**Background**

A regional freight operator moves spare parts and medical goods between depots, islands and works sites that have no runway. Vans and ferries take half a day. It wants an unmanned electric cargo aircraft with ducted fans, which takes off and lands vertically and flies on wings in between. Ground crews work close to it, so no rotor may be open at its rim. The operator's own aircraft works will build 25 a year.

**Goals**

- Carry 200 kg on two EUR pallets, 1200 x 800 mm, loaded from the ground without a crane.
- Fly 120 km without recharging, at 200 km/h or more, so that a site 60 km away needs no charger.
- Have at least 10 % more thrust than weight in the hover.
- Weigh no more than 650 kg empty, batteries included.

**Constraints**

- It must stand on an 8 x 8 m pad.
- The depots charge at 800 V. Peak electrical power is limited to 650 kW.
- It must take 2.5 g in flight and a 2 g landing on firm ground.
- Lashings use the operator's fittings for ISO 7166 cargo track.
- It stands and flies outdoors, in rain.
- Batteries, flight controls and wiring must be reachable for service.
- Building one should cost less than €450,000, batteries included.

The works has sheet-metal, machining, welding, bonding, paint and electrical shops. Its suppliers offer composites, castings, forgings, mouldings, extrusions, printed parts, heat treatment, coatings, circuit boards and the usual aircraft and drive components.

The designer's answer:

**What lifting 200 kg straight up asks for**

The brief allows 650 kg empty, so 850 kg at take-off. My own weight sum comes to about 745 kg empty, and I size everything for 945 kg, or 9.3 kN. The cases that matter are the hover, 2.5 g on the wing and 2 g on the wheels.

**Six fans, four of which also cruise**

Separate lift rotors and a pusher would carry dead lift motors all through the cruise. Tilting fans do both jobs. With four fans alone, each must give 2.3 kN. With six it is 1.55 kN, and because power rises with thrust to the power 1.5, each motor then needs little more than half as much.

Four fans sit in two twin nacelles at the wing's trailing edge, and two stand upright in the nose. In the hover the wing fans push at y = 5485 and the lift fans at 2130 on average. With 6.0 kN behind and 3.2 kN ahead, the balance point is at y = 4320. The hold's floor is centred at 4215, so a full load hardly shifts it.

A tailplane would sit behind the nacelles and above the loading ramp. A canard keeps the tail free. Span and length are both 7.0 m.

**A hold under the spars**

Two pallets in line need 2400 x 800 mm. The floor is 2510 x 850, and the frames leave 890 x 710 clear. Both wing spars pass above the load. Cargo tracks are screwed through the thin floor into two box keels, so the floor sheet itself carries little. The ramp's lip rests on the ground when lowered, so its actuator lifts only the ramp.

**The fan unit**

The bore is 540 and the hub 180, which leaves 0.204 m². For 1.55 kN the jet runs at √(1550 / (1.225 × 0.204)) = 79 m/s, and the ideal power is 1550 × 79 / 2 = 61 kW. I estimate 103 N m at 7200 rpm for a lift fan, or 78 kW. The bought motor gives 105 N m and 81 kW continuously, and 125 kW for 30 s. It drives directly, so there is no gearbox. The shaft runs in three 6007 bearings.

Each aircraft has 78 blades, so 1950 a year in two hands. That pays for moulds, and the blades are glass-filled PPS with dovetail roots. They slide into a 7075 hub, and a screwed ring holds them. Tip clearance is 2 mm.

**Turning the nacelles**

The thrust line lies 295 mm from the tilt axis, so two fans load the axis with 2 × 1.5 × 0.295 = 0.89 kN m. A ball-screw actuator works a 150 mm lever. Its effective arm is 100 mm in cruise and 114 mm in the hover, so the hover takes 7.8 kN before the nacelle's weight helps. The actuator gives 10 kN at peak but 6 kN continuously, so its brake holds the position.

At mid-travel 10 kN makes 1.5 kN m. In the pivot's hexagon, taken as a 36/28 tube, that is 258 MPa of shear, which asks for 42CrMo4. The pivots are hollow: the fan leads run through the inner one and twist instead of bending.

**Covers, elevons and steering**

The lid over the lift fans hinges lengthwise, so that it stands edge-on to the flight. It weighs about 4 kg with its arms, 0.5 m from the hinge: 20 N m against the servo's 30. Solenoid bolts lock the lid and both belly doors.

One type of sealed servo, 30 N m rated and 60 N m at peak, does all these jobs. At 240 km/h and 20° I estimate 44 N m for the elevons on one side. That is a short-time load, and faster flight needs less travel.

**Aluminium, because of the price**

Carbon sandwich would be lighter, but needs moulds, curing and much hand work for 25 aircraft. I choose 5052 skins of 0.5 to 0.8 mm, mostly pressed over form blocks and bonded to flanged frames, ribs, webs and extruded tees. Wide flanges give the glue its area and leave the outside smooth. The fuselage's flanged frames and the wing's flanged ribs are pressed in 6061-T4, which takes the flange. The front spars and their splice are 7075-T6, bent soft and then hardened; the other spars and the keels are 6061-T6.

Small closed shapes such as tips and fairings are printed in PA12, since 25 or 50 a year don't pay for a mould. Inlet lips are drawn hot in PC-ABS.

**Landing at 2 g**

The main wheels stand 390 mm behind the balance point and carry 89 % of the weight, so 8.2 kN each at 2 g. The trailing arm turns this into 8.2 × 130 / 98 = 10.9 kN in the spring strut, which closes at 12 kN. The leg is a 48.3 x 4 steel tube, with a sleeve over its upper part. Just below the sleeve it sees 8.2 kN × 0.30 m, about 430 MPa.

**Energy and leads**

Eight 9 kWh modules lie beside the hold, near the balance point. Two in series make 800 V, and four such strings supply up to 220 A each for a minute. At 1.2 times the weight the fans draw about 610 kW, or 190 A a string. Two converters and a backup battery feed the 28 V side. Leads run aft through round openings in the frames.

**Building and servicing it**

Frames are riveted to the keels first. Lift fans, servos and electrics go in while the frame is open, then the hull skins. The wing arrives with its nacelles and is bolted to two frames, and decks and wing skins close the work.

Batteries leave through the hold and the ramp. Four screwed hatches serve the flight controls: two open under the elevon servos, and two in the nose reach the steering servo and, through 150 mm holes in a frame, the elevator servos. Blades come out forwards, once spinner and ring are off. A whole wing fan is harder to remove, because the inlet lip is bonded to its duct.

**Check against the brief**

- Payload and pallets: met, with 200 kg on a 2510 x 850 floor. Track: missed, since the pallets' outer runners cover the ISO 7166 tracks; a second pair, on beams of its own, must go into the (890 − 800) / 2 = 45 mm beside them, with gaps at the leg fittings and the leads there moved. A pallet rocks over the crest of the 24.5° ramp with its front edge 250 mm up, so loads higher than about 0.5 m, pallet included, won't pass under the frames. Loading: missed, for want of a winch. With the ramp down, about 130 mm stay open between its deck and the floor. A loose aluminium plate, 800 x 210 x 4, goes with the aircraft to bridge them. It is bent to lie on both, and two ribs beneath it drop into the gap between the ramp's beams, so that it can't slide either way. A braked hand winch beside the ramp must draw the pallets up, by a rope round a pulley at the front of the hold, so that nobody stands below them. The seats of winch and pulley, and the rope's way past the pallets, have to be worked out.
- Range: to be tested. I estimate 150 km at 240 km/h. Each minute of hover costs nearly 8 kWh of the 72. A return trip to a site 60 km away has two take-offs and two landings, so the hover time and reserve that 120 km leave have to be worked out.
- Thrust in hand: to be tested. 1.2 times the weight takes 124 N m and 7900 rpm from a lift fan, within its 30 s rating. The plain hover's estimated 103 N m is only 2 % under the continuous 105, so a long run must show that the motor stays cool enough.
- Empty mass: missed, at about 745 kg. This is the price of aluminium and of air-cooled motors. Will the operator accept it? Carbon skins alone can't save the 95 kg, since all the skins together weigh only about 70 kg.
- Pad: met, 7.0 x 7.0 m with the tip lights.
- 800 V and 650 kW: the voltage is met. The power is to be tested; the flight computer caps it at 650 kW, since six motors at their peak would take 6 × 125 = 750.
- 2.5 g: to be tested. About 9 kN m at the wing root, over both spars' 2.2 × 10⁶ mm⁴, gives some 260 MPa at 64 mm, above the 240 MPa yield of 6061-T6. So the front spars are 7075-T6: its yield of about 460 MPa is 1.8 times that stress. The rear spar reaches only 40 mm from its middle, sees 164 MPa and stays 6061-T6. The splice between the front spars takes their two thirds of the moment. At 8 x 104 it would see 6 × 10⁶ × 6 / (8 × 104²) = 416 MPa, too near the same yield. At 12 x 104 it sees 277 MPa, and about 305 at its inner bolt holes. With a 2 mm wall the canard spar might reach 260 MPa too. Its 4 mm wall raises 37 × 10³ mm⁴ to 62 × 10³, which leaves 260 × 37 / 62 = 155 MPa. The flight computer limits flight to 2 g until a load test is passed.
- 2 g landing: to be tested. First the leg's 430 MPa must be set against the yield of its steel as welded and heat-treated; then a drop test must show that the struts take up the energy.
- Open rotors: met, all six run in ducts.
- Rain: missed. The gaps round lid, belly doors and ramp still need rubber seals. How these pass the hinge arms, and how they close the lid's ends, where the gap is only 0.6 mm, has to be worked out. Cooling air also carries rain into the vented motors, so their windings, resolvers and inverters need sealing.
- Service access: met for batteries. To be tested for the elevon servos, whose screws have only about 14 mm of room beside the elevon, and for the elevator servos behind their frame. Missed for the leads inside the wing, which lie behind bonded skins. These need plugs and smooth tubes, so that they can be drawn out through hatches at their ends.
- Cost: not costed. Quotes and shop hours have to be summed against the €450,000. Aluminium skins, form blocks, one servo type and printed small shapes serve it.

Other weak spots are known. With one lift fan out, the other gives 1.6 × (125 / 78)^⅔ = 2.2 kN of the 3.2 needed, so it can't hold a hover. Nor can it with a wing fan out, as the other in that nacelle gives at most 2.2 kN of the 3.0 needed there. This stays open: fan units strong enough to hover with one out have to be worked out. Until then the pad and the ground around it must be clear of people whenever it hovers, and the operator must be asked whether its crews can work that way. The model that follows doesn't yet have the loose plate for the ramp, the second pair of tracks, the winch, the seals, or the plugs, tubes and hatches for the wing's leads, and these hold up its release. At 105° of tilt the actuator's arm shrinks to 77 mm, and the plain hover's thrust there would take 0.89 / 0.077 = 11.6 kN, above its 10 kN. How far the nacelle's weight helps has to be worked out, or the thrust capped there. A crosswind above about 11 m/s is more than the lid's servo can move against, so it needs a stronger one unless the operator, yet to be asked, can do with that limit. In cruise the balance point lies near the neutral point, so the flight computer must steady the aircraft.

design.py (build123d, millimetres) builds the pieces and their assembly, and ends with product, the parts list, where each made piece names the folder of its shop programs. Its other words: bodies: what moves as one, the first standing still; joins: how the copies of a body hold; joints: a tree, each at 0 in the pose drawn; stops: copies that meet at the end of a range; loops: pins that close a linkage; cables: drawn only; order: each copy with the way it comes from, and how far; show: about six seconds of the product at work; carries: the load of its use; yearly: how many are made in a year; spec: the ratings, loads, sizes and flows of such a product; drives: what moves each axis; tools: tool points with their payload; balances: it walks, flies, swims or balances. Part 1 of 7:

FILE: design.py
"""Cargo eVTOL: canard layout, four ducted fans in two tilting nacelles and two lift fans in the nose.

x runs along the span (+x is port), y aft from the nose tip, z up from the floor.
Skins and frames are drawn about the aircraft's datum, units and fittings about their own axis.
"""
import math
from bisect import bisect
from functools import cache

from build123d import *


SIDES, HANDS = (1, -1), ("port", "starboard")
SKIN, THIN_SKIN = 0.6, 0.5
# In so small a series a skin is stretched, and a frame or rib is rubber-pressed, over one form block; the shop's press needs a die as well
COVER_SKIN = 0.8
PRINT_WALL = 2.0
BOND = 0.15  # glue line
SEAM = 0.5  # between two fixed panels
RIVET_D, RIVET_HOLE = 4, 4.1  # ISO 15977
DOOR_GAP = 4

# Fuselage lines: y, half width at the chine, height of chine, crown and keel, fullness of the bilge
LENGTH = 7000
FUSELAGE = [(0, 8, 806, 812, 796, 0.0), (260, 192, 859, 950, 672, 0.2), (560, 334, 921, 1082, 592, 0.45), (900, 472, 1007, 1206, 540, 0.75),
            (1280, 595, 1107, 1314, 498, 0.93), (1680, 677, 1204, 1380, 470, 1), (2100, 727, 1277, 1411, 453, 1), (2600, 760, 1311, 1427, 439, 1),
            (3300, 779, 1309, 1442, 405, 1), (4100, 785, 1297, 1446, 375, 1), (4900, 762, 1292, 1416, 370, 1), (5450, 728, 1290, 1398, 396, 1),
            (5950, 672, 1288, 1384, 560, 1), (6540, 540, 1284, 1352, 895, 1), (7000, 240, 1281, 1304, 1240, 0.9)]
BILGE = [(1, 0), (0.945, 0.30), (0.865, 0.66), (0.97, 1.0), (0.70, 1), (0.32, 1), (0, 1)]  # control points from chine to keel, in widths and depths
BOW = [(1, 0), (0.88, 0.20), (0.73, 0.39), (0.56, 0.57), (0.38, 0.74), (0.19, 0.88), (0, 1)]  # a vee, which gives the stem its line
NOSE_TONGUE = (6, 20, 20)  # half width, length, depth
NOSE_TIP, CHINE_BEND, CHINE_LAP = 8, (9, 6), 22  # the side bends in under the deck from below and beyond the chine, and laps it
FRAME_T, WING_FRAME_T, FRAME_FLANGE, JOINT_FLANGE = 1.2, 2, 22, 44
FRAME_Y = dict(nose=380, canard=773, steering=1085, bay=1440, cargo=2815, mid=3570, wing=4300, spar=4990 - WING_FRAME_T, ramp=5390, tail=6564, end=6931)
END_FRAME_T = 8
STRINGER, KEEL_STRAP, MOUSE_HOLE = (20, 16, 1), (40, 16, 1), 19  # tees: width, height, wall; the notch in a frame
FLOOR_Z, FLOOR_T, FLOOR_HALF, FLOOR_Y = 520, 0.8, 425, (2960, 5470)  # two EUR pallets 1200 x 800 in line
HOLD_HALF, HOLD_TOP, HOLD_CORNER = 445, 1230, 18  # clear opening of the frames
KEEL_X, KEEL_W, KEEL_H, KEEL_WALL = 350, 40, 50, 2  # under the pallets' outer runners
KEEL_Y, KEEL_Z = (FRAME_Y["cargo"] + FRAME_T + BOND, FLOOR_Y[1]), FLOOR_Z - KEEL_H / 2
TRACK_PITCH, TRACK_HOLE, TRACK_HOLES, TRACK_H = 25.4, 19, 97, 13  # cargo track to ISO 7166
TRACK_HALF_SECTION = [(17, 0), (17, 4), (13, 9), (13, TRACK_H), (5.5, TRACK_H), (5.5, 10.5), (10.2, 10.5), (10.2, 3.5)]
TRACK_Y, TRACK_BOLTS = FLOOR_Y[0] + 10, (1, 16, 32, 47, 62, 77, 92)
NUT_WAY, HEAD_WAY = 16, 14  # through the bottom of a keel and of a rail, so that a screw clamps one wall only
RAIL, RAIL_WALL, RAIL_XS, RAIL_TOP = 25, 2, (480, 590), 700  # battery rails
RAIL_Y = (FRAME_Y["mid"] - 15, FRAME_Y["ramp"] + 15)
RACEWAY, RACEWAY_D = (525, 1168), dict(mid=110, wing=110, spar=110, ramp=64)  # cable way through the frames
NOSE_WAY, NOSE_WAY_D = (100, 810), 36  # the same in the nose
WING_CLEAT, WING_CLEAT_Z, CLEAT = (40, 40, 4, 160), 1140, (25, 25, 2, 40)  # two legs, thickness, length
CLEAT_RIVETS, WING_CLEAT_BOLTS = (16, (10, 30)), (24, (20, 60, 100, 140))  # from the heel, and along it
AERIAL_Y, AERIAL_H, AERIAL_T, AERIAL_FOOT_Z = 3720, 109, 28, 1479
AERIAL_FAIRING = dict(y=AERIAL_Y, base=(83, 88), top=(52, 62), z=AERIAL_FOOT_Z)  # half width and half length
DORSAL_FAIRING = dict(y=4080, base=(140, 220), top=(95, 160), z=1490)
PORT_D, PORT_FLANGE, PORT_DEPTH = 44, 56, 40  # flush sensors and sockets
SENSOR_AT, SOCKET_AT, DRAIN_AT = (0.88, 930), (0.25, 5700), (0.70, 1950)  # round the hull from chine to keel, y
HATCH, HATCH_R, HATCH_T, HATCH_LAND, HATCH_DEPTH = (140, 190), 24, 2.2, 14, 4.5  # two under the nose and one under each elevon servo
NOSE_HATCH_AT, WING_HATCH_AT = (170, 1250), (2154, 5245)

# Wing and canard: x and chord at root and tip, y of the trailing edge, z of the chord, thickness and camber in chords
SPAN, CANARD_SPAN = 7000, 2600
WING = dict(root=(700, 1400), tip=(3465, 520), edge=5500, z=1292, thick=0.11, camber=0.012)
CANARD = dict(root=(330, 440), tip=(CANARD_SPAN / 2, 310), edge=1040, z=903, thick=0.12, camber=0)
TRAILING_EDGE = 2 * (SKIN + BOND)
SPAR_LINE, SPAR_Z, SPAR_X, SPAR_DEPTHS, SPAR_FLANGE, SPAR_T, SPAR_R = 0.3, 1305, (20, 2900), (150, 48), 30, 4, 12  # front spar
SPAR_SEAT_PLAY = 0.1  # a rib slides up the taper of the spar until its bond lines close
SPLICE_T, SPLICE_H, SPLICE_R, SPLICE_ARM, SPLICE_BOLTS = 12, 104, 70, 315, [(run, z) for run in (60, 290) for z in (20, -20)]
REAR_SPAR_Y, REAR_SPAR_Z, REAR_SPAR_W, REAR_SPAR_H, REAR_SPAR_WALL = 5020, 1298, 60, 80, 3
SPAR_BOLT_XS, SPAR_BOLT_RISE = (255, 440), 22  # they hold the rear spar to its frame
CUTOUT_X, CUTOUT_Y = (778, 2062), REAR_SPAR_Y + REAR_SPAR_W / 2 + 2  # where the nacelle swings
RIB_T, RIB_FLANGE, HINGE_RIB_T, ROOT_RIB_T = 1, 20, 5, 6
WEB_FLANGE, WEB_R, NOSE_WEB_LINE, STRINGER_LINES, WING_STRINGER_X = 16, 0.8, 0.03, (0.16, 0.42), (800, 3355)  # lines: in chords
RIB_X = dict(root=637, inner=CUTOUT_X[0] - HINGE_RIB_T, fillet=810, nacelle=1420, outer=CUTOUT_X[1], servo=2240, mid=2820, tip=3385)
WING_END = RIB_X["tip"] + HINGE_RIB_T
ELEVON_Y, ELEVON_Z, SURFACE_TRAVEL, COVE = 5280, 1295, 20, 8
SURFACE_RIB_T, SURFACE_RIB_INSET, SURFACE_RIBS = 10, 5, 3
CANARD_SPAR_W, CANARD_SPAR_H, CANARD_SPAR_WALL = 40, 30, 4
CANARD_SPAR_Y = FRAME_Y["canard"] + FRAME_T + CANARD_SPAR_W / 2
CANARD_RIB_X = dict(root=630, mid=980, tip=1230)
CANARD_SPAR_HALF, ROOT_FILLET = 1100, 15
CANARD_END = CANARD_RIB_X["tip"] + HINGE_RIB_T
LIGHT_Y, LIGHT_HALF = 5200, (88, 26)

# Fan unit, about its own axis: z points upstream from the front of the motor housing
FAN_BORE, TIP_GAP, HUB_D, BLADES, VANES = 540, 2, 180, 13, 4
DUCT_T, DUCT_Z = 1, (-310, 100)
DUCT_R = FAN_BORE / 2 + DUCT_T
MOUNT_Z, MOUNT_T, MOUNT_RING_D, MOUNT_PCD, MOUNT_SCREWS = -123, 8, 560, 566, 8
HOUSING_L, STATOR_D, STATOR_Z, WINDING, ROTOR_D, WALL_Z, COVER_PCD = 300, 162, (-182, -22), 16, 132, (-218, -201), 171
WAIST_D, WAIST_Z, STATOR_SCREW_Z, HOUSING_VENT = 170, (-186, -40), -30, (25, 108)  # over the stator the wall is thin, to cool it; diameter and circle of the vents
STATOR_SEAT, FAN_SEAT = STATOR_D - 0.06, 61.98  # stator and rear shield are shrunk in; N7 for the bearings' outer rings
BEARING_6007 = (35, 62, 14)  # ISO 15: 6007
VENT_D, VENT_PCD, VENTS = 22, 104, 6
VANE_Z, VANE_CHORD, VANE_T, VANE_VOID, VANE_WEB, VANE_BOLT_PITCH = -242.5, 110, 24, (102, 20), 11, 69
TIE_ROD_L, TIE_ROD_DEPTH = 200, 8.5
LEADS, LEAD_DS = [(-228, 12), (-243, 12), (-256, 6.6)], (10, 10, 4)  # z and hole for plus, minus and signal in one hollow vane; their cables
PHASE_PCD, PHASE_HOLE, PHASE_D = 140, 14, 8  # the three leads from the inverter to the windings
HUB_Z, HUB_WEB_Z, HUB_RECESS_D, HUB_BORE, RETAINER_PCD, KEY = (10, 58), (34, 52), 134, 30, 63, (8, 7, 16)  # two keys to DIN 6885
HUB_POCKET_D, HUB_POCKET_PCD, KEY_ANGLES = 14, 160, (0, 180)
DOVETAIL, ROOT_RIBS = [(76, 5.3), (78, 5.3), (84, 2.35), (91.5, 2.35)], 8  # radius, half width
BLADE_TAB, SPINNER_Z, SPINNER_L, SPINNER_SEAT, TAIL_CONE_L, FLANGE_T = 3, 64, 112, 171, 165, 4
MOULD_WALL, DRAFT = 2.5, 1
# Blade: radius, leading edge y and z, trailing edge y and z, thickness, camber; the sections are stacked so that their pull passes through the root
BLADE = [(90.5, 0, 58, 0, 11, 4.5, 0), (115, 5, 55, -6, 11, 4.7, 0.1), (145, 12, 52, -15, 16, 4.1, 0.16), (170, 19, 52, -21, 19, 2.9, 0.17), (200, 29, 54, -20, 23, 1.9, 0.16),
         (235, 35, 54, -15, 27, 1.6, 0.14), (270, 37, 52, -17, 27, 1.6, 0.12)]
ROTOR_TURN = 6
HOUSING = [(HUB_D / 2, -0.5), (HUB_D / 2 - 0.5, 0), (STATOR_D / 2 + 1, 0), (STATOR_SEAT / 2, -1), (STATOR_SEAT / 2, WALL_Z[0]), (STATOR_D / 2 + 0.1, WALL_Z[0] - 2),
           (STATOR_D / 2 + 0.1, 1 - HOUSING_L), (STATOR_D / 2 + 1, -HOUSING_L), (HUB_D / 2 - 0.5, -HOUSING_L), (HUB_D / 2, 0.5 - HOUSING_L),
           (HUB_D / 2, WAIST_Z[0]), (WAIST_D / 2, WAIST_Z[0] + 14), (WAIST_D / 2, WAIST_Z[1] - 14), (HUB_D / 2, WAIST_Z[1])]
SHIELD = [(32, -3), (80.5, -3), (80.95, -2.5), (80.95, 0), (HUB_D / 2, 0), (HUB_D / 2, FLANGE_T), (40, FLANGE_T), (38, 6), (38, 30), (37, 31), (27, 31), (27, 28), (FAN_SEAT / 2, 28), (FAN_SEAT / 2, -2)]
REAR_SHIELD = [(27, WALL_Z[0]), (STATOR_D / 2, WALL_Z[0]), (STATOR_D / 2, WALL_Z[1] - 1), (STATOR_D / 2 - 0.5, WALL_Z[1]), (32, WALL_Z[1]), (FAN_SEAT / 2, WALL_Z[1] - 1), (FAN_SEAT / 2, WALL_Z[1] - 14.2), (27, WALL_Z[1] - 14.2)]
SHAFT = [(10, -236), (13.5, -236), (14.01, -235.5), (14.01, -216), (17, -216), (17.505, -215.5), (17.505, WALL_Z[1]), (20, WALL_Z[1]), (20, -187), (22.5, -187), (22.5, STATOR_Z[0]), (20.03, STATOR_Z[0]),
         (20.03, -157), (16.5, -147), (16.5, -57), (20.03, -47),
         (20.03, -1), (19.5, 0), (17.505, 0), (17.505, 33.5), (17, HUB_WEB_Z[0]), (14.99, HUB_WEB_Z[0]), (14.99, 61), (14, 62), (10, 62)]
HUB = [(15, HUB_WEB_Z[0] + 0.5), (15.5, HUB_WEB_Z[0]), (HUB_RECESS_D / 2, HUB_WEB_Z[0]), (HUB_RECESS_D / 2, HUB_Z[0]), (HUB_D / 2, HUB_Z[0]), (HUB_D / 2, HUB_Z[1]),
       (HUB_RECESS_D / 2 + 0.5, HUB_Z[1]), (HUB_RECESS_D / 2, HUB_Z[1] - 0.5), (HUB_RECESS_D / 2, HUB_WEB_Z[1]), (15, HUB_WEB_Z[1])]
RETAINER = [(24, HUB_WEB_Z[1]), (38, HUB_WEB_Z[1]), (38, 56), (66.95, 56), (66.95, HUB_Z[1] + BLADE_TAB), (HUB_D / 2, HUB_Z[1] + BLADE_TAB), (HUB_D / 2, SPINNER_Z), (SPINNER_SEAT / 2, SPINNER_Z),
            (SPINNER_SEAT / 2, 73.5), (SPINNER_SEAT / 2 - 0.5, 74), (78, 74), (78, SPINNER_Z), (63, SPINNER_Z), (63, 59), (24, 59)]

# Twin nacelle, about the middle of its inlet. Rows: distance aft, reach beyond a fan's axis, top, bottom, depth of the upper and lower waist
NACELLE_X, FAN_PITCH, FAN_Z, INLET_Y, FAN_AFT = 1420, 590, 1590, 5060, 180
COWL = [(80, 337, 337, -337, 68, 112, 0), (180, 340, 340, -340, 68, 86, 0), (320, 334, 332, -338, 63, 42, -2), (460, 318, 308, -328, 52, 8, -10), (680, 272, 243, -299, 25, 0, -28), (900, 219, 168, -263, 0, 0, -47)]
NOZZLE = [(491.35, 271, 271, -271, 85, 85, 0), (620, 259, 246, -270, 56, 56, -12), (760, 239, 207, -266, 22, 22, -30), (900, 217.8, 166.8, -261.8, 0, 0, -47)]  # last column: height of the widest line
COWL_FULLNESS = 2.5  # of the lower corners, which blend into the wing
LIP_WALL, LIP_RIM, LIP_RECESS, BELL_R = 2, (19, 41), 12, 293
NACELLE_FRAME_T, FRONT_FRAME_T = 3, 1.5
COWL_SCREW_US, CLINCH_HOLE = ((-0.92, -0.5, 0, 0.5, 0.92), (-0.92, -0.32, 0.32, 0.92)), 5.4  # across the upper and the lower cowl, into each flange
NACELLE_FRAMES = dict(front=COWL[0][0], rear=FAN_AFT - MOUNT_Z - NACELLE_FRAME_T, base=FAN_AFT - DUCT_Z[0])

# Tilt axis
TILT_Y, TILT_Z, TILT_TRAVEL, LEVER_R, LEVER_T = 5190, 1295, 105, 150, 20
PIVOT_D, PIVOT_BORE, PIVOT_HEX, PIVOT_COLLAR = 40, 28, 36, (50, 6)
TILT_BUSH = (PIVOT_D, 44, 26, 53, 2, 1)  # ISO 3547: bore, outside, length, flange, wall, lead-in
LUG_X, LUG_T, LUG_H, LUG_SCREW_PITCH = 358, 44, 56, 28
LUG_HUB, LUG_NOSE, LUG_BORE, LUG_FILLET = 32, 24, (38, 132), 10  # reach from the axis; width; diameter and depth in the square shank
LUG_FOOT, LUG_FOOT_SCREWS = (104, 12), (40, 11)  # width and thickness; half pitches across and up
BLOCK_T, BLOCK_R, BLOCK_SCREWS = 24, 30, (42, 9)
ACTUATOR_X, ACTUATOR_FOOT = RIB_X["root"] + ROOT_RIB_T / 2, (4560, 1145)
LEVER_PIN = (TILT_Y + LEVER_R * math.sin(math.radians(TILT_TRAVEL / 2)), TILT_Z - LEVER_R * math.cos(math.radians(TILT_TRAVEL / 2)))
TILT_STROKE = 2 * (LEVER_PIN[0] - TILT_Y)
FLAP_NOSE_R = 132

# Servos and their torque tubes
SERVO_D, SERVO_L, SERVO_PCD, SERVO_OUT, SERVO_PIN_Z = 50, 130, 40, (26, 22), 14
TUBE_D, HINGE_BUSH = 16, (16.06, 18, 6, 24, 1, 0.6)
BRACKET_T, BRACKET_W, BRACKET_REACH, BRACKET_FOOT, BRACKET_BOLTS = 3, 60, 155, 45, (-28, 18)
BOSS = [(8.05, -15), (SERVO_D / 2, -15), (SERVO_D / 2, 0), (13.45, 0), (13.45, 7.5), (12.95, 8), (8.55, 8), (8.05, 7.5)]
ELEVATOR_Y, ELEVATOR_SERVO_X = FRAME_Y["steering"] - BRACKET_REACH, 250

LIFT_Y, LIFT_Z, BAY_HALF, TRAY_T = (1790, 2470), 1050, 360, 1.2
TRAY_BEAM_YS = [y + way * 290 for y in LIFT_Y for way in (-1, 1)]  # they take the fans' thrust to the webs
LID_HALF, LID_Y, LID_END_GAP, LID_DROPS, COVER_TRAVEL = 450, (1464, 2814), 0.6, (80, 62), 90  # drops: of the hinge under the seam, at the end arms
LID_AXIS_X, LID_SERVO_Y, LID_ARMS, LID_BOSSES = BAY_HALF + BRACKET_REACH, 2650, range(35, 1116, 360), (575, 1145)  # arms and bosses: ahead of the servo's face
DOOR_HALF, DOOR_Y, DOOR_AXIS, DOOR_ARM_Y = 292, (1470, 2790), (385, 552), (1495, 2756.5)
ARM_T, BELL_W, BELL_H, EXHAUST_Z = 5, 52, 36, (520, 755)
STRINGER_XS, STRINGER_T, STRINGER_H = (70, 240), 2, 22  # inside the doors
LATCH, LATCH_BOLT, LATCH_STROKE, LATCH_GAP, LATCH_EYE, DOOR_LATCH_X = (30, 24, 50), 8, 10, 3.5, 9, 45  # two bolts lock the lid and each door

# Cargo ramp
RAMP_HALF, RAMP_Y, RAMP_HINGE, RAMP_TRAVEL, RAMP_BEAM_T = 430, (5540, 6540), (5440, KEEL_Z), 45, 5  # lowered, its lip lies on the ground
RAMP_BEAM_X, RAMP_DECK = KEEL_X + KEEL_W / 2 + 10 - RAMP_BEAM_T - 0.15, ((5570, 590), (6520, 945))
RAMP_STOP_Z, RAMP_STOP, RAMP_LIP_Y, RAMP_LIP_T = 968, (80, 40, 4, 30), 6512, 3  # the stop: its two legs, thickness, length
RAMP_HORN, RAMP_FOOT_Y = (RAMP_HINGE[0] + 21, RAMP_HINGE[1] - 54), 5130

# Landing gear
TRACK, MAIN_TYRE, NOSE_TYRE, RIM_D, RIM_HALF, WHEEL_PCD = 2010, (220, 100), (200, 88), 110, 36, 72
LEG_Y, LEG_ANGLE, LEG_D, LEG_WALL, LEG_L, LEG_FOOT_X = 4580, 45, 48.3, 4, 570, 838
SLEEVE_D, LEG_HOLE_D, SLEEVE_FROM, STRUT_AT, NIPPLE_AT, BRAKE_HOLE_AT = 60, 67, 185, 245, 268, 70
FITTING, FITTING_FROM, FITTING_BOLTS = (110, 75, 108), 462, (43, 18)
KNUCKLE_D, KNUCKLE_X, KNUCKLE_Z, KNUCKLE_FLAT, KNUCKLE_WAIST = 70, (765, 891), 98, 25, (805, 843)
ARM_X, ARM_W, ARM_AXLE, ARM_POST, STRUT_X = KNUCKLE_X[1] + 2.1, 40, (130, MAIN_TYRE[0] / 2 - KNUCKLE_Z), (112, 60), 870  # length of the arm
POST_D, BALL_D, BALL_RISE, STRUT_D, STRUT_ROD, GEAR_FRAME_T = 30, 24, 19, 26, 14, 4
BEARING_6005 = (25, 47, 12)  # ISO 15: 6005
RIM = [(20, 0), (RIM_D / 2, 0), (RIM_D / 2, 31), (64, 31), (64, RIM_HALF), (48, RIM_HALF), (48, 20), (24, 20), (23.485, 19.5), (23.485, 8), (20, 8)]  # N7 for the bearing
NOSE_LEG_Y, NOSE_SERVO_Z, STEER_TRAVEL, NOSE_STROKE = FRAME_Y["steering"] + FRAME_T + BRACKET_REACH, 775, 30, (0, 60)
NOSE_BEAM_Z, NOSE_BEAM_W, NOSE_FLANGE_PCD = (545, 650), 140, 80
NOSE_RIVET_SPOTS = [(x, rise) for rise in (22, 46) for x in range(-50, 51, 25)]  # in each end of a beam
NOSE_BUSH = (25, 28, 16.5, 35, 1.5, 0.6)  # ISO 3547
SLIDER_D, SLIDER_BORE, SLIDER_TUBE_BORE, SLIDER_Z, SLIDER_BORED_Z, DRIVE_PIN, DRIVE_PIN_Z = 50, 40, 38, (262, 655), (302, 530), (8, 45), 625  # all inside the hull
GUIDE_BUSH, GUIDE_BUSH_ZS, THRUST_Z, NOSE_LEG_D, NOSE_LEG_TOP = (SLIDER_D, 55, 30), (490, 608), 728, 64, 744  # ISO 3547
SHOCK_TOP, SHOCK_ROD_D, PLUNGER_Z, HOSE_X, SENSOR_Z = 500, 16, 600, 39, 385
NOSE_LEG = [(GUIDE_BUSH[1] / 2, GUIDE_BUSH_ZS[0]), (44, GUIDE_BUSH_ZS[0]), (48, 494), (48, NOSE_BEAM_Z[0]), (NOSE_LEG_D / 2, NOSE_BEAM_Z[0]), (NOSE_LEG_D / 2, NOSE_LEG_TOP), (26, NOSE_LEG_TOP),
            (26, GUIDE_BUSH_ZS[1] + GUIDE_BUSH[2]), (GUIDE_BUSH[1] / 2, GUIDE_BUSH_ZS[1] + GUIDE_BUSH[2])]
LEG_CAP = [(14, THRUST_Z), (25.5, THRUST_Z), (25.97, THRUST_Z + 0.5), (25.97, NOSE_LEG_TOP), (NOSE_LEG_D / 2, NOSE_LEG_TOP), (NOSE_LEG_D / 2, NOSE_LEG_TOP + 3), (14, NOSE_LEG_TOP + 3)]
STEERING_SHAFT = [(0, PLUNGER_Z), (19, PLUNGER_Z), (19.95, PLUNGER_Z + 1), (19.95, THRUST_Z - NOSE_BUSH[4]), (12.48, THRUST_Z - NOSE_BUSH[4]), (12.48, 748), (11.5, 749), (7.98, 749), (7.98, 772.5), (7.5, 773), (0, 773)]
FORK_T, FORK_INNER, FORK_OUTER, FORK_TOP, FORK_SPIGOT = 50, 67, 83, 241.5, 25
FORK_CROWN = [(0, 215), (12, 215), (12.48, 215.5), (12.48, FORK_TOP), (31, FORK_TOP), (32, FORK_TOP + 1), (32, 299), (26.5, 315), (25.01, 315), (25.01, SLIDER_Z[0]), (0, SLIDER_Z[0])]
SLIDER = [(SLIDER_BORE / 2 + 0.5, SLIDER_Z[0]), (24.5, SLIDER_Z[0]), (24.97, SLIDER_Z[0] + 0.5), (24.97, SLIDER_Z[1] - 2), (24.2, SLIDER_Z[1]), (SLIDER_BORE / 2 + 0.5, SLIDER_Z[1]),
          (SLIDER_BORE / 2, SLIDER_Z[1] - 0.5), (SLIDER_BORE / 2, SLIDER_BORED_Z[1] + 2), (SLIDER_TUBE_BORE / 2, SLIDER_BORED_Z[1]), (SLIDER_TUBE_BORE / 2, SLIDER_BORED_Z[0]),
          (SLIDER_BORE / 2, SLIDER_BORED_Z[0] - 2), (SLIDER_BORE / 2, SLIDER_Z[0] + 0.5)]

# Electrics
PACK, PACK_Y, PACK_BOLT_PITCH = (170, 330, 400), (4110, 4475, 4815, 5195), 270
BOXES = dict(distribution=(0, 850, 700, 260, 110), converter=(130, 1075, 200, 110, 70), backup=(480, 1110, 180, 140, 80), computer=(0, 1260, 220, 130, 60))  # x, z, width, height, depth on the cargo bulkhead
BOX_SCREW_INSET, BOX_HOLE = 15, 6.4
TERMINAL_BOX = (50, 120, 40)  # on top of each pack
BOARD_PLUGS = [(x, 0) for x in (0, -24, 24)] + [(x, y) for x in (-15, 15, -45, 45) for y in (35, -35)]  # three supplies, eight branches
BOARD, BOARD_AT, BOARD_HOLE_INSET, BOARD_STANDOFF = (150, 90, 1.6), (-400, 1110), 5, 8


def steps(first, last, count):
    return [first + (last - first) * k / count for k in range(count + 1)]


def polar(radius, degrees):
    return radius * math.cos(math.radians(degrees)), radius * math.sin(math.radians(degrees))


def corners(half_x, half_y):
    return [(i * half_x, j * half_y) for i in SIDES for j in SIDES]


def place(origin, z=(0, 0, 1), x=None):
    return Location(Plane(origin, x_dir=x, z_dir=z))


def axis_of(at):
    return Plane(at).z_dir


def handed(point, side):
    return Vector(side * point.X, point.Y, point.Z)


def flat_view(point, side=1):
    """Seen from the front."""
    return Vector(side * point.X, point.Z)


def cleat_place(heel, one_leg, other_leg, size):
    """Lays an angle with the middle of its heel at a point."""
    return place(heel, Vector(one_leg).cross(Vector(other_leg)), one_leg) * Pos(0, 0, -size[3] / 2)


def cleat_spots(at, size, holes):
    """On the inside of an angle's two legs, with z pointing away from the leg."""
    gauge, runs = holes
    return [at * place(spot, way) for run in runs for spot, way in (((gauge, size[2], run), (0, 1, 0)), ((size[2], gauge, run), (1, 0, 0)))]


def across(y, thickness):
    """Stands a frame, drawn flat as (x, z), with its front face at y."""
    return place((0, y + thickness, 0), (0, -1, 0), (1, 0, 0))


def along(x, thickness, side=1):
    """Stands a rib, drawn flat as (y, z), with its inboard face at x."""
    return place((x if side > 0 else -x - thickness, 0, 0), (1, 0, 0), (0, 1, 0))


def faired(rows):
    """A fair curve (a natural cubic spline) through rows, whose first column is its argument."""
    knots, n = [row[0] for row in rows], len(rows)
    h = [b - a for a, b in zip(knots, knots[1:])]
    columns = []
    for v in list(zip(*rows))[1:]:
        c, bend = [0.0] * n, [0.0] * n
        for i in range(1, n - 1):
            pivot = 2 * (h[i - 1] + h[i]) - h[i - 1] * c[i - 1]
            c[i] = h[i] / pivot
            bend[i] = (6 * ((v[i + 1] - v[i]) / h[i] - (v[i] - v[i - 1]) / h[i - 1]) - h[i - 1] * bend[i - 1]) / pivot
        for i in range(n - 2, 0, -1):
            bend[i] -= c[i] * bend[i + 1]
        columns.append((v, bend))

    def at(x):
        i = min(max(bisect(knots, x) - 1, 0), n - 2)
        b = (x - knots[i]) / h[i]
        a = 1 - b
        return [a * v[i] + b * v[i + 1] + ((a**3 - a) * m[i] + (b**3 - b) * m[i + 1]) * h[i] ** 2 / 6 for v, m in columns]

    return at


def crossing(test, low, high):
    """Where test, true at low, turns false on the way to high."""
    for _ in range(40):
        low, high = ((low + high) / 2, high) if test((low + high) / 2) else (low, (low + high) / 2)
    return low


def curve(points, closed=False):
    return Edge.make_spline([Vector(p) for p in points], periodic=closed, parameters=list(range(len(points) + closed)))


def outline(*runs):
    """A closed face from runs of points: a run of several is a spline, and straight lines link the runs."""
    edges = []
    for run, following in zip(runs, runs[1:] + runs[:1]):
        if len(run) > 1:
            edges.append(curve(run))
        if (Vector(run[-1]) - Vector(following[0])).length > 1e-6:
            edges.append(Edge.make_line(run[-1], following[0]))
    return Face(Wire(edges))


def facing_up(face):
    return face if face.normal_at().Z > 0 else -face


def polygon(points):
    return facing_up(outline(*[[p] for p in points]))


def half_section(profile):
    """The (radius, z) profile of a round piece, ready to revolve about z."""
    return Plane.XZ * polygon(profile)


def ring(inner, outer, bottom, top):
    return half_section([(inner / 2, bottom), (outer / 2, bottom), (outer / 2, top), (inner / 2, top)])


def normal(surface, u, v):
    return (surface(u + 1e-4, v) - surface(u - 1e-4, v)).cross(surface(u, v + 0.1) - surface(u, v - 0.1)).normalized()


def inside(surface, u, v, depth, plate=0, axis=Vector(0, 1, 0)):
    """The point at depth under a surface, in the same section; plate: the thickness of a square-cut rib centred there."""
    out = normal(surface, u, v)
    lean = out.dot(axis)
    return surface(u, v) - (out - axis * lean) * ((depth + abs(lean) * plate / 2) / (1 - lean**2))


def panel(surface, us, vs, thickness=SKIN):
    """A skin of even thickness under a lofted surface."""
    face = Shell.make_loft([Wire([curve([surface(u, v) for u in us])]) for v in vs]).faces()[0]
    with BuildPart() as skin:
        thicken(face, thickness, normal_override=-normal(surface, us[len(us) // 2], vs[len(vs) // 2]), clean=False)
    return skin.part


def section_panel(surface, runs, vs, thickness):
    """A skin whose ends are square to y; runs: the values of u along each smooth stretch of its section."""
    def section(v):
        return outline(*[[surface(u, v) for u in us] for us in runs], *[[inside(surface, u, v, thickness) for u in us[::-1]] for us in runs[::-1]])

    with BuildPart() as skin:
        loft([section(v) for v in vs], clean=False)
    return skin.part


def formed(rim, thickness, flange, way, wall, beyond=0):
    """A web on z = 0 with its flange toward z = way, as a solid, wall under its outside.
    rim: runs of stations, each the flange's line at its root and at its edge, and the way out."""
    radius, middle = 3 * thickness, sum((station[0] for run in rim for station in run), Vector()) / sum(map(len, rim))

    def mitred(station, following):
        root, edge, out = station
        link = (following[0] - root).normalized().cross(Vector(0, 0, 1))
        link *= math.copysign(1, link.dot(root - middle))
        return root, edge, (out + link) / (1 + out.dot(link))

    def point(root, edge, out, height):
        spread = (edge - root).dot(out) / out.length**2
        if spread < 0:  # a flange never leans in
            root, spread = root + out * spread, 0
        lean = math.atan2(spread, flange)
        line = root + (edge - root) * (height / flange)
        if height < radius - (radius - wall) * math.sin(lean):
            inset = radius * math.tan(math.pi / 4 - lean / 2) + height * math.tan(lean) - math.sqrt(max((radius - wall) ** 2 - (radius - height) ** 2, 0))
        else:
            inset = wall / math.cos(lean)
        return line - out * inset + (0, 0, height if way > 0 else thickness - height)

    rim = [[mitred(run[0], rim[k - 1][-1]), *run[1:-1], mitred(run[-1], rim[(k + 1) % len(rim)][0])] for k, run in enumerate(rim)]
    heights = [radius - (radius - wall) * math.cos(turn) for turn in steps(0, math.pi / 2, 4)] + [flange + beyond]
    sections = [outline(*[[point(*station, height) for station in run] for run in rim]) for height in heights]
    with BuildPart() as body:
        loft(sections[:-1], clean=False)
        loft(sections[-2:], ruled=True, clean=False)
    return body.part


def flanged(form, plan):
    """A pressed frame or rib, trimmed to its plan."""
    with BuildPart() as pressing:
        add(formed(*form, 0), clean=False)
        add(formed(*form, form[1], 2), clean=False, mode=Mode.SUBTRACT)
        extrude(Pos(0, 0, -2 * JOINT_FLANGE) * plan, 4 * JOINT_FLANGE, dir=(0, 0, 1), clean=False, mode=Mode.INTERSECT)
    return pressing.part


def tee_section(width, height, wall):
    """Its table's face lies on the y axis, and its stem stands toward -x."""
    half = [(0, width / 2), (-wall, width / 2), (-wall, wall / 2), (-height, wall / 2)]
    return half + [(x, -y) for x, y in half[::-1]]


def between(x, y, z):
    """The room between limits in x, y and z."""
    return Solid.make_box(x[1] - x[0], y[1] - y[0], z[1] - z[0], Plane((x[0], y[0], z[0])))


def bore(diameter, start, way, length):
    return Solid.make_cylinder(diameter / 2, length, Plane(start, z_dir=way))


def mirrored(part, plane=Plane.YZ):
    with BuildPart() as other_hand:
        add(mirror(part, about=plane, mode=Mode.PRIVATE))
    return other_hand.part


def box_section(width, height, wall, length):
    with BuildPart() as tube:
        with BuildSketch():
            Rectangle(width, height)
            Rectangle(width - 2 * wall, height - 2 * wall, mode=Mode.SUBTRACT)
        extrude(amount=length)
    return tube.part


def round_part(profile):
    with BuildPart() as part:
        revolve(half_section(profile), Axis.Z)
    return part.part


def channel_section(width, flange, thickness, radius):
    """A bent channel: its web's outside lies on the x axis, and its flanges stand toward +y."""
    with BuildSketch() as section:
        with Locations((0, flange)):
            RectangleRounded(width, 2 * flange, radius + thickness)
            RectangleRounded(width - 2 * thickness, 2 * (flange - thickness), radius, mode=Mode.SUBTRACT)
        with Locations((0, 2 * flange)):
            Rectangle(2 * width, 2 * flange, mode=Mode.SUBTRACT)
    return section.sketch.face()


# ---------------------------------------------------------------- Fuselage skin

fuselage_lines = faired(FUSELAGE)
DECK_US, HULL_US = steps(-1, 1, 40), steps(0, 1, 24)
HULL_RUNS = [steps(-2, -1, 4), steps(-1, 0, 6), HULL_US]


def deck(u, y):
    """The crowned top, from the starboard chine (u = -1) to the port chine (u = 1), where it rolls over."""
    half, chine, crown, _, _ = fuselage_lines(y)
    x, rise = math.sin(u * math.pi / 2), math.cos(u * math.pi / 2)
    return Vector(half * x, y, crown - (crown - chine - SEAM / 2) * (1 - (rise**2 + rise) / 2))


def hull(u, y):
    """The port side, from the chine (u = 0) round the bilge to the keel (u = 1)."""
    half, chine, _, keel, full = fuselage_lines(y)
    weights = [math.comb(6, k) * u**k * (1 - u) ** (6 - k) for k in range(7)]
    x, drop = (sum(w * (full * p[i] + (1 - full) * q[i]) for w, p, q in zip(weights, BILGE, BOW)) for i in (0, 1))
    stem = SEAM / 2 + SKIN * (1 - full) * 0.7
    return Vector(stem + (half - stem) * x, y, keel + (chine - SEAM - keel) * (1 - drop))


@cache
def chine_spots(y):
    """u where the bend leaves the side, where it meets the deck, and where the lap ends; all are smaller at the nose."""
    share = 1 - 0.7 * math.exp(-fuselage_lines(y)[0] / 80)
    below = crossing(lambda u: (hull(u, y) - hull(0, y)).length < share * CHINE_BEND[0], 0, 1)
    return below, *[crossing(lambda u: (deck(u, y) - deck(1, y)).length > share * reach, 0, 1) for reach in (CHINE_BEND[1], CHINE_LAP)]


def lapped_hull(u, y):
    """The port side with its lap under the deck: the lap from u = -2, the bend from -1, the side from 0 to 1."""
    below, first, last = chine_spots(y)

    def lap(t):
        return inside(deck, first + (last - first) * t, y, SKIN + BOND)

    if u >= 0:
        return hull(below + (1 - below) * u, y)
    if u <= -1:
        return lap(-1 - u)
    a, b = lap(0), hull(below, y)
    reach = 0.36 * (a - b).length
    controls = b, b + (hull(below - 1e-4, y) - b).normalized() * reach, a + (lap(-1e-2) - lap(1e-2)).normalized() * reach, a
    return sum((p * (math.comb(3, k) * (-u) ** k * (1 + u) ** (3 - k)) for k, p in enumerate(controls)), Vector())


def deck_z(x, y, depth=0):
    return inside(deck, crossing(lambda u: inside(deck, u, y, depth).X < abs(x), 0, 1), y, depth).Z


def belly_z(x, y, depth=0):
    return inside(hull, crossing(lambda u: inside(hull, u, y, depth).X > abs(x), 0, 1), y, depth).Z


def in_fuselage(point, gap):
    half, chine, *_ = fuselage_lines(point.Y)
    if point.Z > chine - gap:
        return point.X < half + gap and point.Z < deck_z(min(point.X, half), point.Y) + gap
    return point.X < hull(crossing(lambda u: hull(u, point.Y).Z > point.Z + gap, 0, 1), point.Y).X + gap


def stations(front, rear, pitch=80):
    return steps(front, rear, max(round((rear - front) / pitch), 6))


def on_hull(spot, side=1, depth=0):
    """A place on the hull, with z pointing outward."""
    point, out = hull(*spot), normal(hull, *spot)
    point -= out * depth
    return place((side * point.X, point.Y, point.Z), (side * out.X, out.Y, out.Z))


SKIN_JOINT, TAIL_JOINT = FRAME_Y["mid"] + JOINT_FLANGE / 2 + 2, FRAME_Y["end"] + END_FRAME_T  # the fore and aft skins meet on the mid frame's wide flange
SPANS = dict(fore=(NOSE_TIP, SKIN_JOINT - SEAM / 2), aft=(SKIN_JOINT + SEAM / 2, TAIL_JOINT - BOND))
HIGH = (0, 2000)
AERIAL_LEAD_HOLES = [(12, AERIAL_Y), (12, DORSAL_FAIRING["y"] + 70)]
CANARD_HOLES = [(CANARD_SPAR_Y, CANARD_SPAR_W + 3, CANARD_SPAR_H + 3), (ELEVATOR_Y, TUBE_D + 4, TUBE_D + 4)]  # y, length, height
LEG_WAY = Vector(-math.cos(math.radians(LEG_ANGLE)), 0, math.sin(math.radians(LEG_ANGLE)))  # up the port leg
LEG_FOOT = Vector(LEG_FOOT_X, LEG_Y, KNUCKLE_Z + KNUCKLE_FLAT)


def skin_stations(name):
    """They lie closer in the bow, where the lines curve most."""
    return stations(*SPANS[name], 50 if name == "fore" else 80)


def hull_section(y):
    """The press trims the lap level and the keel upright."""
    def inner(u):
        return inside(lapped_hull, u, y, SKIN)

    outer = [[lapped_hull(u, y) for u in us] for us in HULL_RUNS]
    lap_end = crossing(lambda u: inner(u).Z < outer[0][0].Z, -2, -2.3)
    onward = hull(1, y) - hull(0.999, y)
    outer[-1][-1] += onward * ((inner(1).X - outer[-1][-1].X) / onward.X)
    return outline(*outer, *[[inner(u) for u in us[::-1]] for us in (*HULL_RUNS[:0:-1], steps(lap_end, -1, 4))])


def make_fore_deck():
    with BuildPart() as skin:
        add(section_panel(deck, [DECK_US], skin_stations("fore"), SKIN), clean=False)
        add(between((-LID_HALF, LID_HALF), LID_Y, HIGH), clean=False, mode=Mode.SUBTRACT)
    return skin.part


def make_aft_deck():
    notch = [(545, 4470), (615, 4420), (900, 4420), (900, TILT_Y + 45), (715, TILT_Y + 45), (680, TILT_Y + 15), (680, TILT_Y - 50), (615, CUTOUT_Y + 25), (615, 4600), (545, 4545)]  # under the wing root
    with BuildPart() as skin:
        add(section_panel(deck, [DECK_US], skin_stations("aft"), SKIN), clean=False)
        for side in SIDES:
            extrude(polygon([(side * x, y) for x, y in notch]), HIGH[1], clean=False, mode=Mode.SUBTRACT)
        add([bore(d, (0, y, 0), (0, 0, 1), HIGH[1]) for d, y in AERIAL_LEAD_HOLES], clean=False, mode=Mode.SUBTRACT)
    return skin.part


def port_hole(spot, diameter=PORT_D + 1):
    return on_hull(spot) * bore(diameter, (0, 0, -20), (0, 0, 1), 40)


def hatch_way(centre, grow):
    """The upright room of a hatch's opening, grown all round."""
    with BuildSketch() as opening, Locations(centre):
        RectangleRounded(HATCH[0] + 2 * grow, HATCH[1] + 2 * grow, max(HATCH_R + grow, 6))
    return Solid.extrude(opening.face(), (0, 0, HIGH[1]))


def leg_spot():
    """Where the port leg leaves the hull."""
    return crossing(lambda u: (hull(u, LEG_Y) - LEG_FOOT).cross(LEG_WAY).Y < 0, 0, 1), LEG_Y


@cache
def make_fore_hull_port():
    with BuildPart() as skin:
        loft([hull_section(y) for y in skin_stations("fore")], clean=False)
        add([between((-10, DOOR_HALF), DOOR_Y, (0, 700)), bore(100, (0, NOSE_LEG_Y, 0), (0, 0, 1), 700), port_hole(SENSOR_AT), hatch_way(NOSE_HATCH_AT, 0)], clean=False, mode=Mode.SUBTRACT)
        with BuildSketch(Plane.YZ):
            for y, length, height in CANARD_HOLES:
                with Locations((y, CANARD["z"])):
                    RectangleRounded(length, height, 2)
        extrude(amount=900, clean=False, mode=Mode.SUBTRACT)
    return skin.part


def make_fore_hull_starboard():
    return mirrored(make_fore_hull_port())


@cache
def make_aft_hull_port():
    notches = [((4505, 4605), 1234), ((REAR_SPAR_Y - 35, TILT_Y + 55), 1255)]  # for the spars and the tilt pivot
    with BuildPart() as skin:
        loft([hull_section(y) for y in skin_stations("aft")], clean=False)
        add([between((-10, RAMP_HALF), RAMP_Y, (0, 1200)), *[between((600, 900), y, (z, HIGH[1])) for y, z in notches]], clean=False, mode=Mode.SUBTRACT)
        add([port_hole(leg_spot(), LEG_HOLE_D), port_hole(SOCKET_AT)], clean=False, mode=Mode.SUBTRACT)
    return skin.part


def make_aft_hull_starboard():
    return mirrored(make_aft_hull_port())


def fuselage_section(y, shrink_x, shrink_z):
    """The whole outline at y, drawn in toward the middle of the chines."""
    middle = fuselage_lines(y)[1]
    top = [deck(u, y) for u in steps(-1, 1, 16)]
    side = [hull(u, y) for u in steps(0, 1, 10)[1:-1]]
    bottom = [top[-1], *side, Vector(0, y, hull(1, y).Z), *[Vector(-p.X, y, p.Z) for p in side[::-1]], top[0]]
    return outline(*[[(p.X * shrink_x, y, middle + (p.Z - middle) * shrink_z) for p in run] for run in (top, bottom)])


def end_cap(joint, tip, rounding, blunt):
    """The closed end of the fuselage. blunt: the share of its width that the rounding leaves."""
    way = 1 if joint > tip else -1

    def sections(start, wall):
        for k in range(1, 13):
            reach = (abs(joint - tip) - start) * (k / 12) ** 2
            y, full = tip + way * (start + reach), math.sqrt(1 - max(1 - reach / rounding, 0) ** 2)
            half, _, crown, keel, _ = fuselage_lines(y)
            yield fuselage_section(y, (blunt + (1 - blunt) * full) * (1 - 2.4 * wall / half), full * (1 - 3.6 * wall / (crown - keel)))

    with BuildPart() as cap:
        loft(list(sections(0, 0)), clean=False)
        loft(list(sections(4 * PRINT_WALL, PRINT_WALL)), clean=False, mode=Mode.SUBTRACT)
    return cap.part


def make_nose_tip():
    """A solid plug that rounds off the point where deck and sides meet; its tongue is bonded under the deck, between the laps."""
    half, length, depth = NOSE_TONGUE

    def tongue(y):
        top = [Vector(x, y, deck_z(x, y, SKIN + BOND)) for x in steps(-half, half, 4)]
        return outline(top, *[[(x, y, top[2].Z - drop)] for x, drop in ((half, depth - half), (0, depth), (-half, depth - half))])

    turns = steps(math.pi / 12, math.pi / 2, 5)
    with BuildPart() as tip:
        loft([fuselage_section((NOSE_TIP - BOND) * (1 - math.cos(t)) / (1 - math.cos(turns[-1])), math.sin(t), math.sin(t)) for t in turns])
        loft([tongue(y) for y in steps(NOSE_TIP - 1, NOSE_TIP + length, 4)])
    return tip.part


def make_tail_cap():
    return end_cap(TAIL_JOINT + BOND, LENGTH, 45, 0.8)


def lid_surface(u, y):
    """The deck between the two seams."""
    return deck(u * math.asin((LID_HALF - DOOR_GAP) / fuselage_lines(y)[0]) * 2 / math.pi, y)


def belly_strip(first, last):
    """The belly from x = first to x = last, as u goes from 0 to 1."""
    def surface(u, y):
        x = first + (last - first) * u
        return Vector(x, y, hull(crossing(lambda t: hull(t, y).X > abs(x), 0, 1), y).Z)
    return surface


LID_SPAN = (LID_Y[0] + LID_END_GAP, LID_Y[1] - LID_END_GAP)
DOOR_SPAN, RAMP_SPAN = [(front + DOOR_GAP, rear - DOOR_GAP) for front, rear in (DOOR_Y, RAMP_Y)]
LID_WIDTH, DOOR_WIDTH, RAMP_WIDTH = (DOOR_GAP - LID_HALF, LID_HALF - DOOR_GAP), (DOOR_GAP / 2, DOOR_HALF - DOOR_GAP), (DOOR_GAP - RAMP_HALF, RAMP_HALF - DOOR_GAP)
door_surface, ramp_surface = belly_strip(*DOOR_WIDTH[::-1]), belly_strip(*RAMP_WIDTH[::-1])
LID_US, COVER_US = steps(-1, 1, 16), steps(0, 1, 20)


def cover(surface, us, width, span):
    """A skin that is trimmed upright to its width and span."""
    with BuildPart() as skin:
        add(panel(surface, steps(us[0] - 0.01, us[-1] + 0.01, len(us) - 1), stations(span[0] - 2, span[1] + 2), COVER_SKIN), clean=False)
        add(between(width, span, HIGH), clean=False, mode=Mode.INTERSECT)
    return skin.part


def make_lid():
    return cover(lid_surface, LID_US, LID_WIDTH, LID_SPAN)


@cache
def make_belly_door_port():
    return cover(door_surface, COVER_US, DOOR_WIDTH, DOOR_SPAN)


def make_belly_door_starboard():
    return mirrored(make_belly_door_port())


def make_ramp_skin():
    return cover(ramp_surface, COVER_US, RAMP_WIDTH, RAMP_SPAN)


def top_fairing(y, base, top, z):
    """A flat-topped blister with eight sloping sides that sits on the deck."""
    def plan(half, height, wall):
        w, l = half[0] - wall, half[1] - wall
        quarter = [(0.4 * w, -l), (w, -0.45 * l), (w, 0.45 * l), (0.4 * w, l)]
        with BuildSketch(Plane((0, y, height))) as shape:
            add(polygon(quarter + [(-a, -b) for a, b in quarter]))
            fillet(shape.vertices(), 14 - wall)
        return shape.sketch

    foot = min(deck_z(base[0], y + way * base[1]) for way in SIDES) - 3
    beneath = [outline([deck(u, at) + Vector(0, 0, BOND) for u in steps(-0.2, 0.2, 8)], [(160, at, 1380)], [(-160, at, 1380)]) for at in steps(y - base[1] - 9, y + base[1] + 9, 6)]
    with BuildPart() as fairing:
        loft([plan(base, foot, 0), plan(top, z, 0)], ruled=True)
        loft([plan(base, foot - 3, 2), plan(top, z - 3, 2)], ruled=True, mode=Mode.SUBTRACT)
        loft(beneath, mode=Mode.SUBTRACT)
    return fairing.part


def make_aerial_fairing():
    with BuildPart() as fairing:
        add(top_fairing(**AERIAL_FAIRING))
        with Locations((0, AERIAL_Y, AERIAL_FOOT_Z)):
            Hole(6, 5)
            with GridLocations(0, 60, 1, 2):
                Hole(2.25, 5)
    return fairing.part


def make_dorsal_fairing():
    return top_fairing(**DORSAL_FAIRING)


# ---------------------------------------------------------------- Wing and canard skin

SPANWISE = Vector(1, 0, 0)
WING_US, CANARD_US = (dict(upper=steps(-1, -seam, 24), lower=steps(seam, 1, 24)) for seam in (0.002, 0.005))  # the skins meet at the leading edge


def chord(plan, x):
    (x0, c0), (x1, c1) = plan["root"], plan["tip"]
    return c0 + (c1 - c0) * (x - x0) / (x1 - x0)


def aerofoil(plan):
    def surface(u, x):
        """From the trailing edge over the top (u = -1) round the nose (0) and back underneath (1)."""
        c, s = chord(plan, x), u * u
        camber = plan["camber"] * 6.75 * s * (1 - s) ** 2
        half = plan["thick"] * 1.06 * u * (1 - s) * (1 + 0.6 * s)
        return Vector(x, plan["edge"] - c * (1 - s), plan["z"] + c * (camber - half) - u * s * TRAILING_EDGE / 2)
    return surface


wing, canard = aerofoil(WING), aerofoil(CANARD)
WING_SKIN_X, CANARD_SKIN_X = dict(upper=(400, WING_END), lower=(700, WING_END)), (300, CANARD_END)


def foil_u(plan, x, y):
    return math.sqrt(max(1 - (plan["edge"] - y) / chord(plan, x), 0))


def root_trim(surface, us, first):
    """Seen from above, all that lies inboard of the line where a skin meets the fuselage."""
    line = [surface(u, crossing(lambda x: any(in_fuselage(inside(surface, u, x, depth, axis=SPANWISE), 1.5) for depth in (0, SKIN)), first, 900)) for u in us]
    line = sorted((p.Y, p.X) for p in line)
    line = [(line[0][0] - 300, line[0][1]), *line, (line[-1][0] + 50, line[-1][1])]
    return polygon([(x, y) for y, x in line] + [(0, line[-1][0]), (0, line[0][0])])


@cache
def wing_skin(half):
    us, (first, last) = WING_US[half], WING_SKIN_X[half]
    with BuildPart() as skin:
        add(panel(wing, us, (first, last)), clean=False)
        extrude(root_trim(wing, steps(us[0], us[-1], 90), first + 5), HIGH[1], clean=False, mode=Mode.SUBTRACT)
        add([between(CUTOUT_X, (CUTOUT_Y, LENGTH), HIGH), between((RIB_X["servo"] + HINGE_RIB_T, SPAN), (ELEVON_Y - COVE, LENGTH), HIGH)], clean=False, mode=Mode.SUBTRACT)
        if half == "lower":
            add(hatch_way(WING_HATCH_AT, 0), clean=False, mode=Mode.SUBTRACT)
    return skin.part


def make_wing_top_port():
    return wing_skin("upper")


def make_wing_top_starboard():
    return mirrored(wing_skin("upper"))


def make_wing_bottom_port():
    return wing_skin("lower")


def make_wing_bottom_starboard():
    return mirrored(wing_skin("lower"))

@cache
def canard_skin(half):
    us = CANARD_US[half]
    with BuildPart() as skin:
        add(panel(canard, us, CANARD_SKIN_X), clean=False)
        extrude(root_trim(canard, steps(us[0], us[-1], 16), CANARD_SKIN_X[0] + 5), HIGH[1], clean=False, mode=Mode.SUBTRACT)
        add(between((CANARD_RIB_X["root"] + HINGE_RIB_T, SPAN), (ELEVATOR_Y - COVE, LENGTH), HIGH), clean=False, mode=Mode.SUBTRACT)
    return skin.part


def make_canard_top_port():
    return canard_skin("upper")


def make_canard_top_starboard():
    return mirrored(canard_skin("upper"))


def make_canard_bottom_port():
    return canard_skin("lower")


def make_canard_bottom_starboard():
    return mirrored(canard_skin("lower"))


def hull_at(y, z):
    """The point of the port side at y and z, and the way out of it."""
    u = crossing(lambda t: hull(t, y).Z > z, 0, 1)
    return hull(u, y), normal(hull, u, y)


@cache
def make_root_fillet_port():
    """Blends the canard into the side."""
    def section(u):
        def lifted(x):
            return canard(u, x) + normal(canard, u, x) * SEAM

        def buried(point):
            wall, out = hull_at(point.Y, point.Z)
            return (point - wall).dot(out) < BOND

        x = crossing(lambda x: buried(lifted(x)), CANARD_SKIN_X[0], 600)
        corner, up, out = lifted(x), normal(canard, u, x), hull_at(lifted(x).Y, lifted(x).Z)[1]
        size = ROOT_FILLET * (1 - 0.6 * u**4)
        a = lifted(x + size / out.X)
        span = (a - corner).normalized()
        b = corner + up * size + span * crossing(lambda run: buried(corner + up * size + span * run), -30, 30)
        lift_a, lift_b = a + up * 1.2, b + span * 1.2
        return Face(Wire([*Wire.make_polygon([lift_b, b, corner, a, lift_a], close=False).edges(), Edge.make_three_point_arc(lift_a, (lift_a + lift_b + corner * 1.4) / 3.4, lift_b)]))

    with BuildPart() as blend:
        loft([section(u * (0.6 + 0.9 * u**2 - 0.53 * u**4)) for u in steps(-1, 1, 36)])
    return blend.part


def make_root_fillet_starboard():
    return mirrored(make_root_fillet_port())


def foil_section(surface, x, first=0.0, last=1.0, depth=0.0, plate=0.0):
    """The aerofoil at x, depth under the skin, between two values of u."""
    def run(us):
        return [inside(surface, u, x, depth, plate, SPANWISE) for u in us]
    if first == 0:
        return outline(run(steps(-last, last, 40)))
    return outline(run(steps(-last, -first, 14)), run(steps(first, last, 14)))


def tip_cap(plan, surface, first, last, end_thickness):
    """A hollow tip that continues the aerofoil and rounds off its last 14 mm."""
    def section(x, full):
        points = [surface(u, x) for u in steps(-1, 1, 40)]
        middle = plan["edge"] - chord(plan, x) / 2
        return outline([(x, middle + (p.Y - middle) * (0.9 + 0.1 * full), plan["z"] + 1 + (p.Z - plan["z"] - 1) * full) for p in points])

    turns = steps(0, math.acos(end_thickness), 4)
    with BuildPart() as cap:
        loft([section(first, 1), section(last - 14, 1)], ruled=True)
        loft([section(last - 14 + 14 * math.sin(t) / math.sin(turns[-1]), math.cos(t)) for t in turns])
        loft([foil_section(surface, x, 0.12, 0.94, PRINT_WALL) for x in (first - 1, last - 12)], ruled=True, mode=Mode.SUBTRACT)
    return cap.part


@cache
def make_wing_tip_port():
    with BuildPart() as tip:
        add(tip_cap(WING, wing, WING_END + BOND, WING["tip"][0], 0.92))
        add(bore(8, (WING_END, LIGHT_Y, ELEVON_Z + 2), SPANWISE, 100), mode=Mode.SUBTRACT)
    return tip.part


def make_wing_tip_starboard():
    return mirrored(make_wing_tip_port())


@cache
def make_canard_tip_port():
    return tip_cap(CANARD, canard, CANARD_END + BOND, CANARD["tip"][0], 0.55)


def make_canard_tip_starboard():
    return mirrored(make_canard_tip_port())


@cache
def make_light_cover():
    height = SPAN / 2 - WING["tip"][0] - BOND
    with BuildPart() as cover:
        for wall, mode in ((0, Mode.ADD), (PRINT_WALL, Mode.SUBTRACT)):
            with BuildPart(mode=mode) as dome:
                with BuildSketch():
                    RectangleRounded(2 * (LIGHT_HALF[0] - wall), 2 * (LIGHT_HALF[1] - wall), 24 - wall)
                extrude(amount=height - wall)
                fillet(dome.edges().group_by(Axis.Z)[-1], 16 - wall)
    return cover.part


ELEVON_X = [(RIB_X["servo"] + SERVO_OUT[1] + 2, RIB_X["mid"] - 3), (RIB_X["mid"] + HINGE_RIB_T + 3, RIB_X["tip"] - 3)]
ELEVATOR_X = (CANARD_RIB_X["root"] + HINGE_RIB_T + 3, CANARD_RIB_X["tip"] - 3)
# Radius of the nose, reach from the hinge to the trailing edge, and x at both ends
SURFACES = {"Inner elevon": (27, WING["edge"] - ELEVON_Y, ELEVON_X[0]), "Outer elevon": (24, WING["edge"] - ELEVON_Y, ELEVON_X[1]), "Elevator": (13, CANARD["edge"] - ELEVATOR_Y, ELEVATOR_X)}


def surface_flank(name):
    """The angle at which a flat side leaves the nose, and the side's length."""
    radius, tail, _ = SURFACES[name]
    edge = Vector(tail, THIN_SKIN + BOND / 2)
    return math.degrees(math.atan2(edge.Y, edge.X) + math.acos(radius / edge.length)), math.sqrt(edge.length**2 - radius**2)
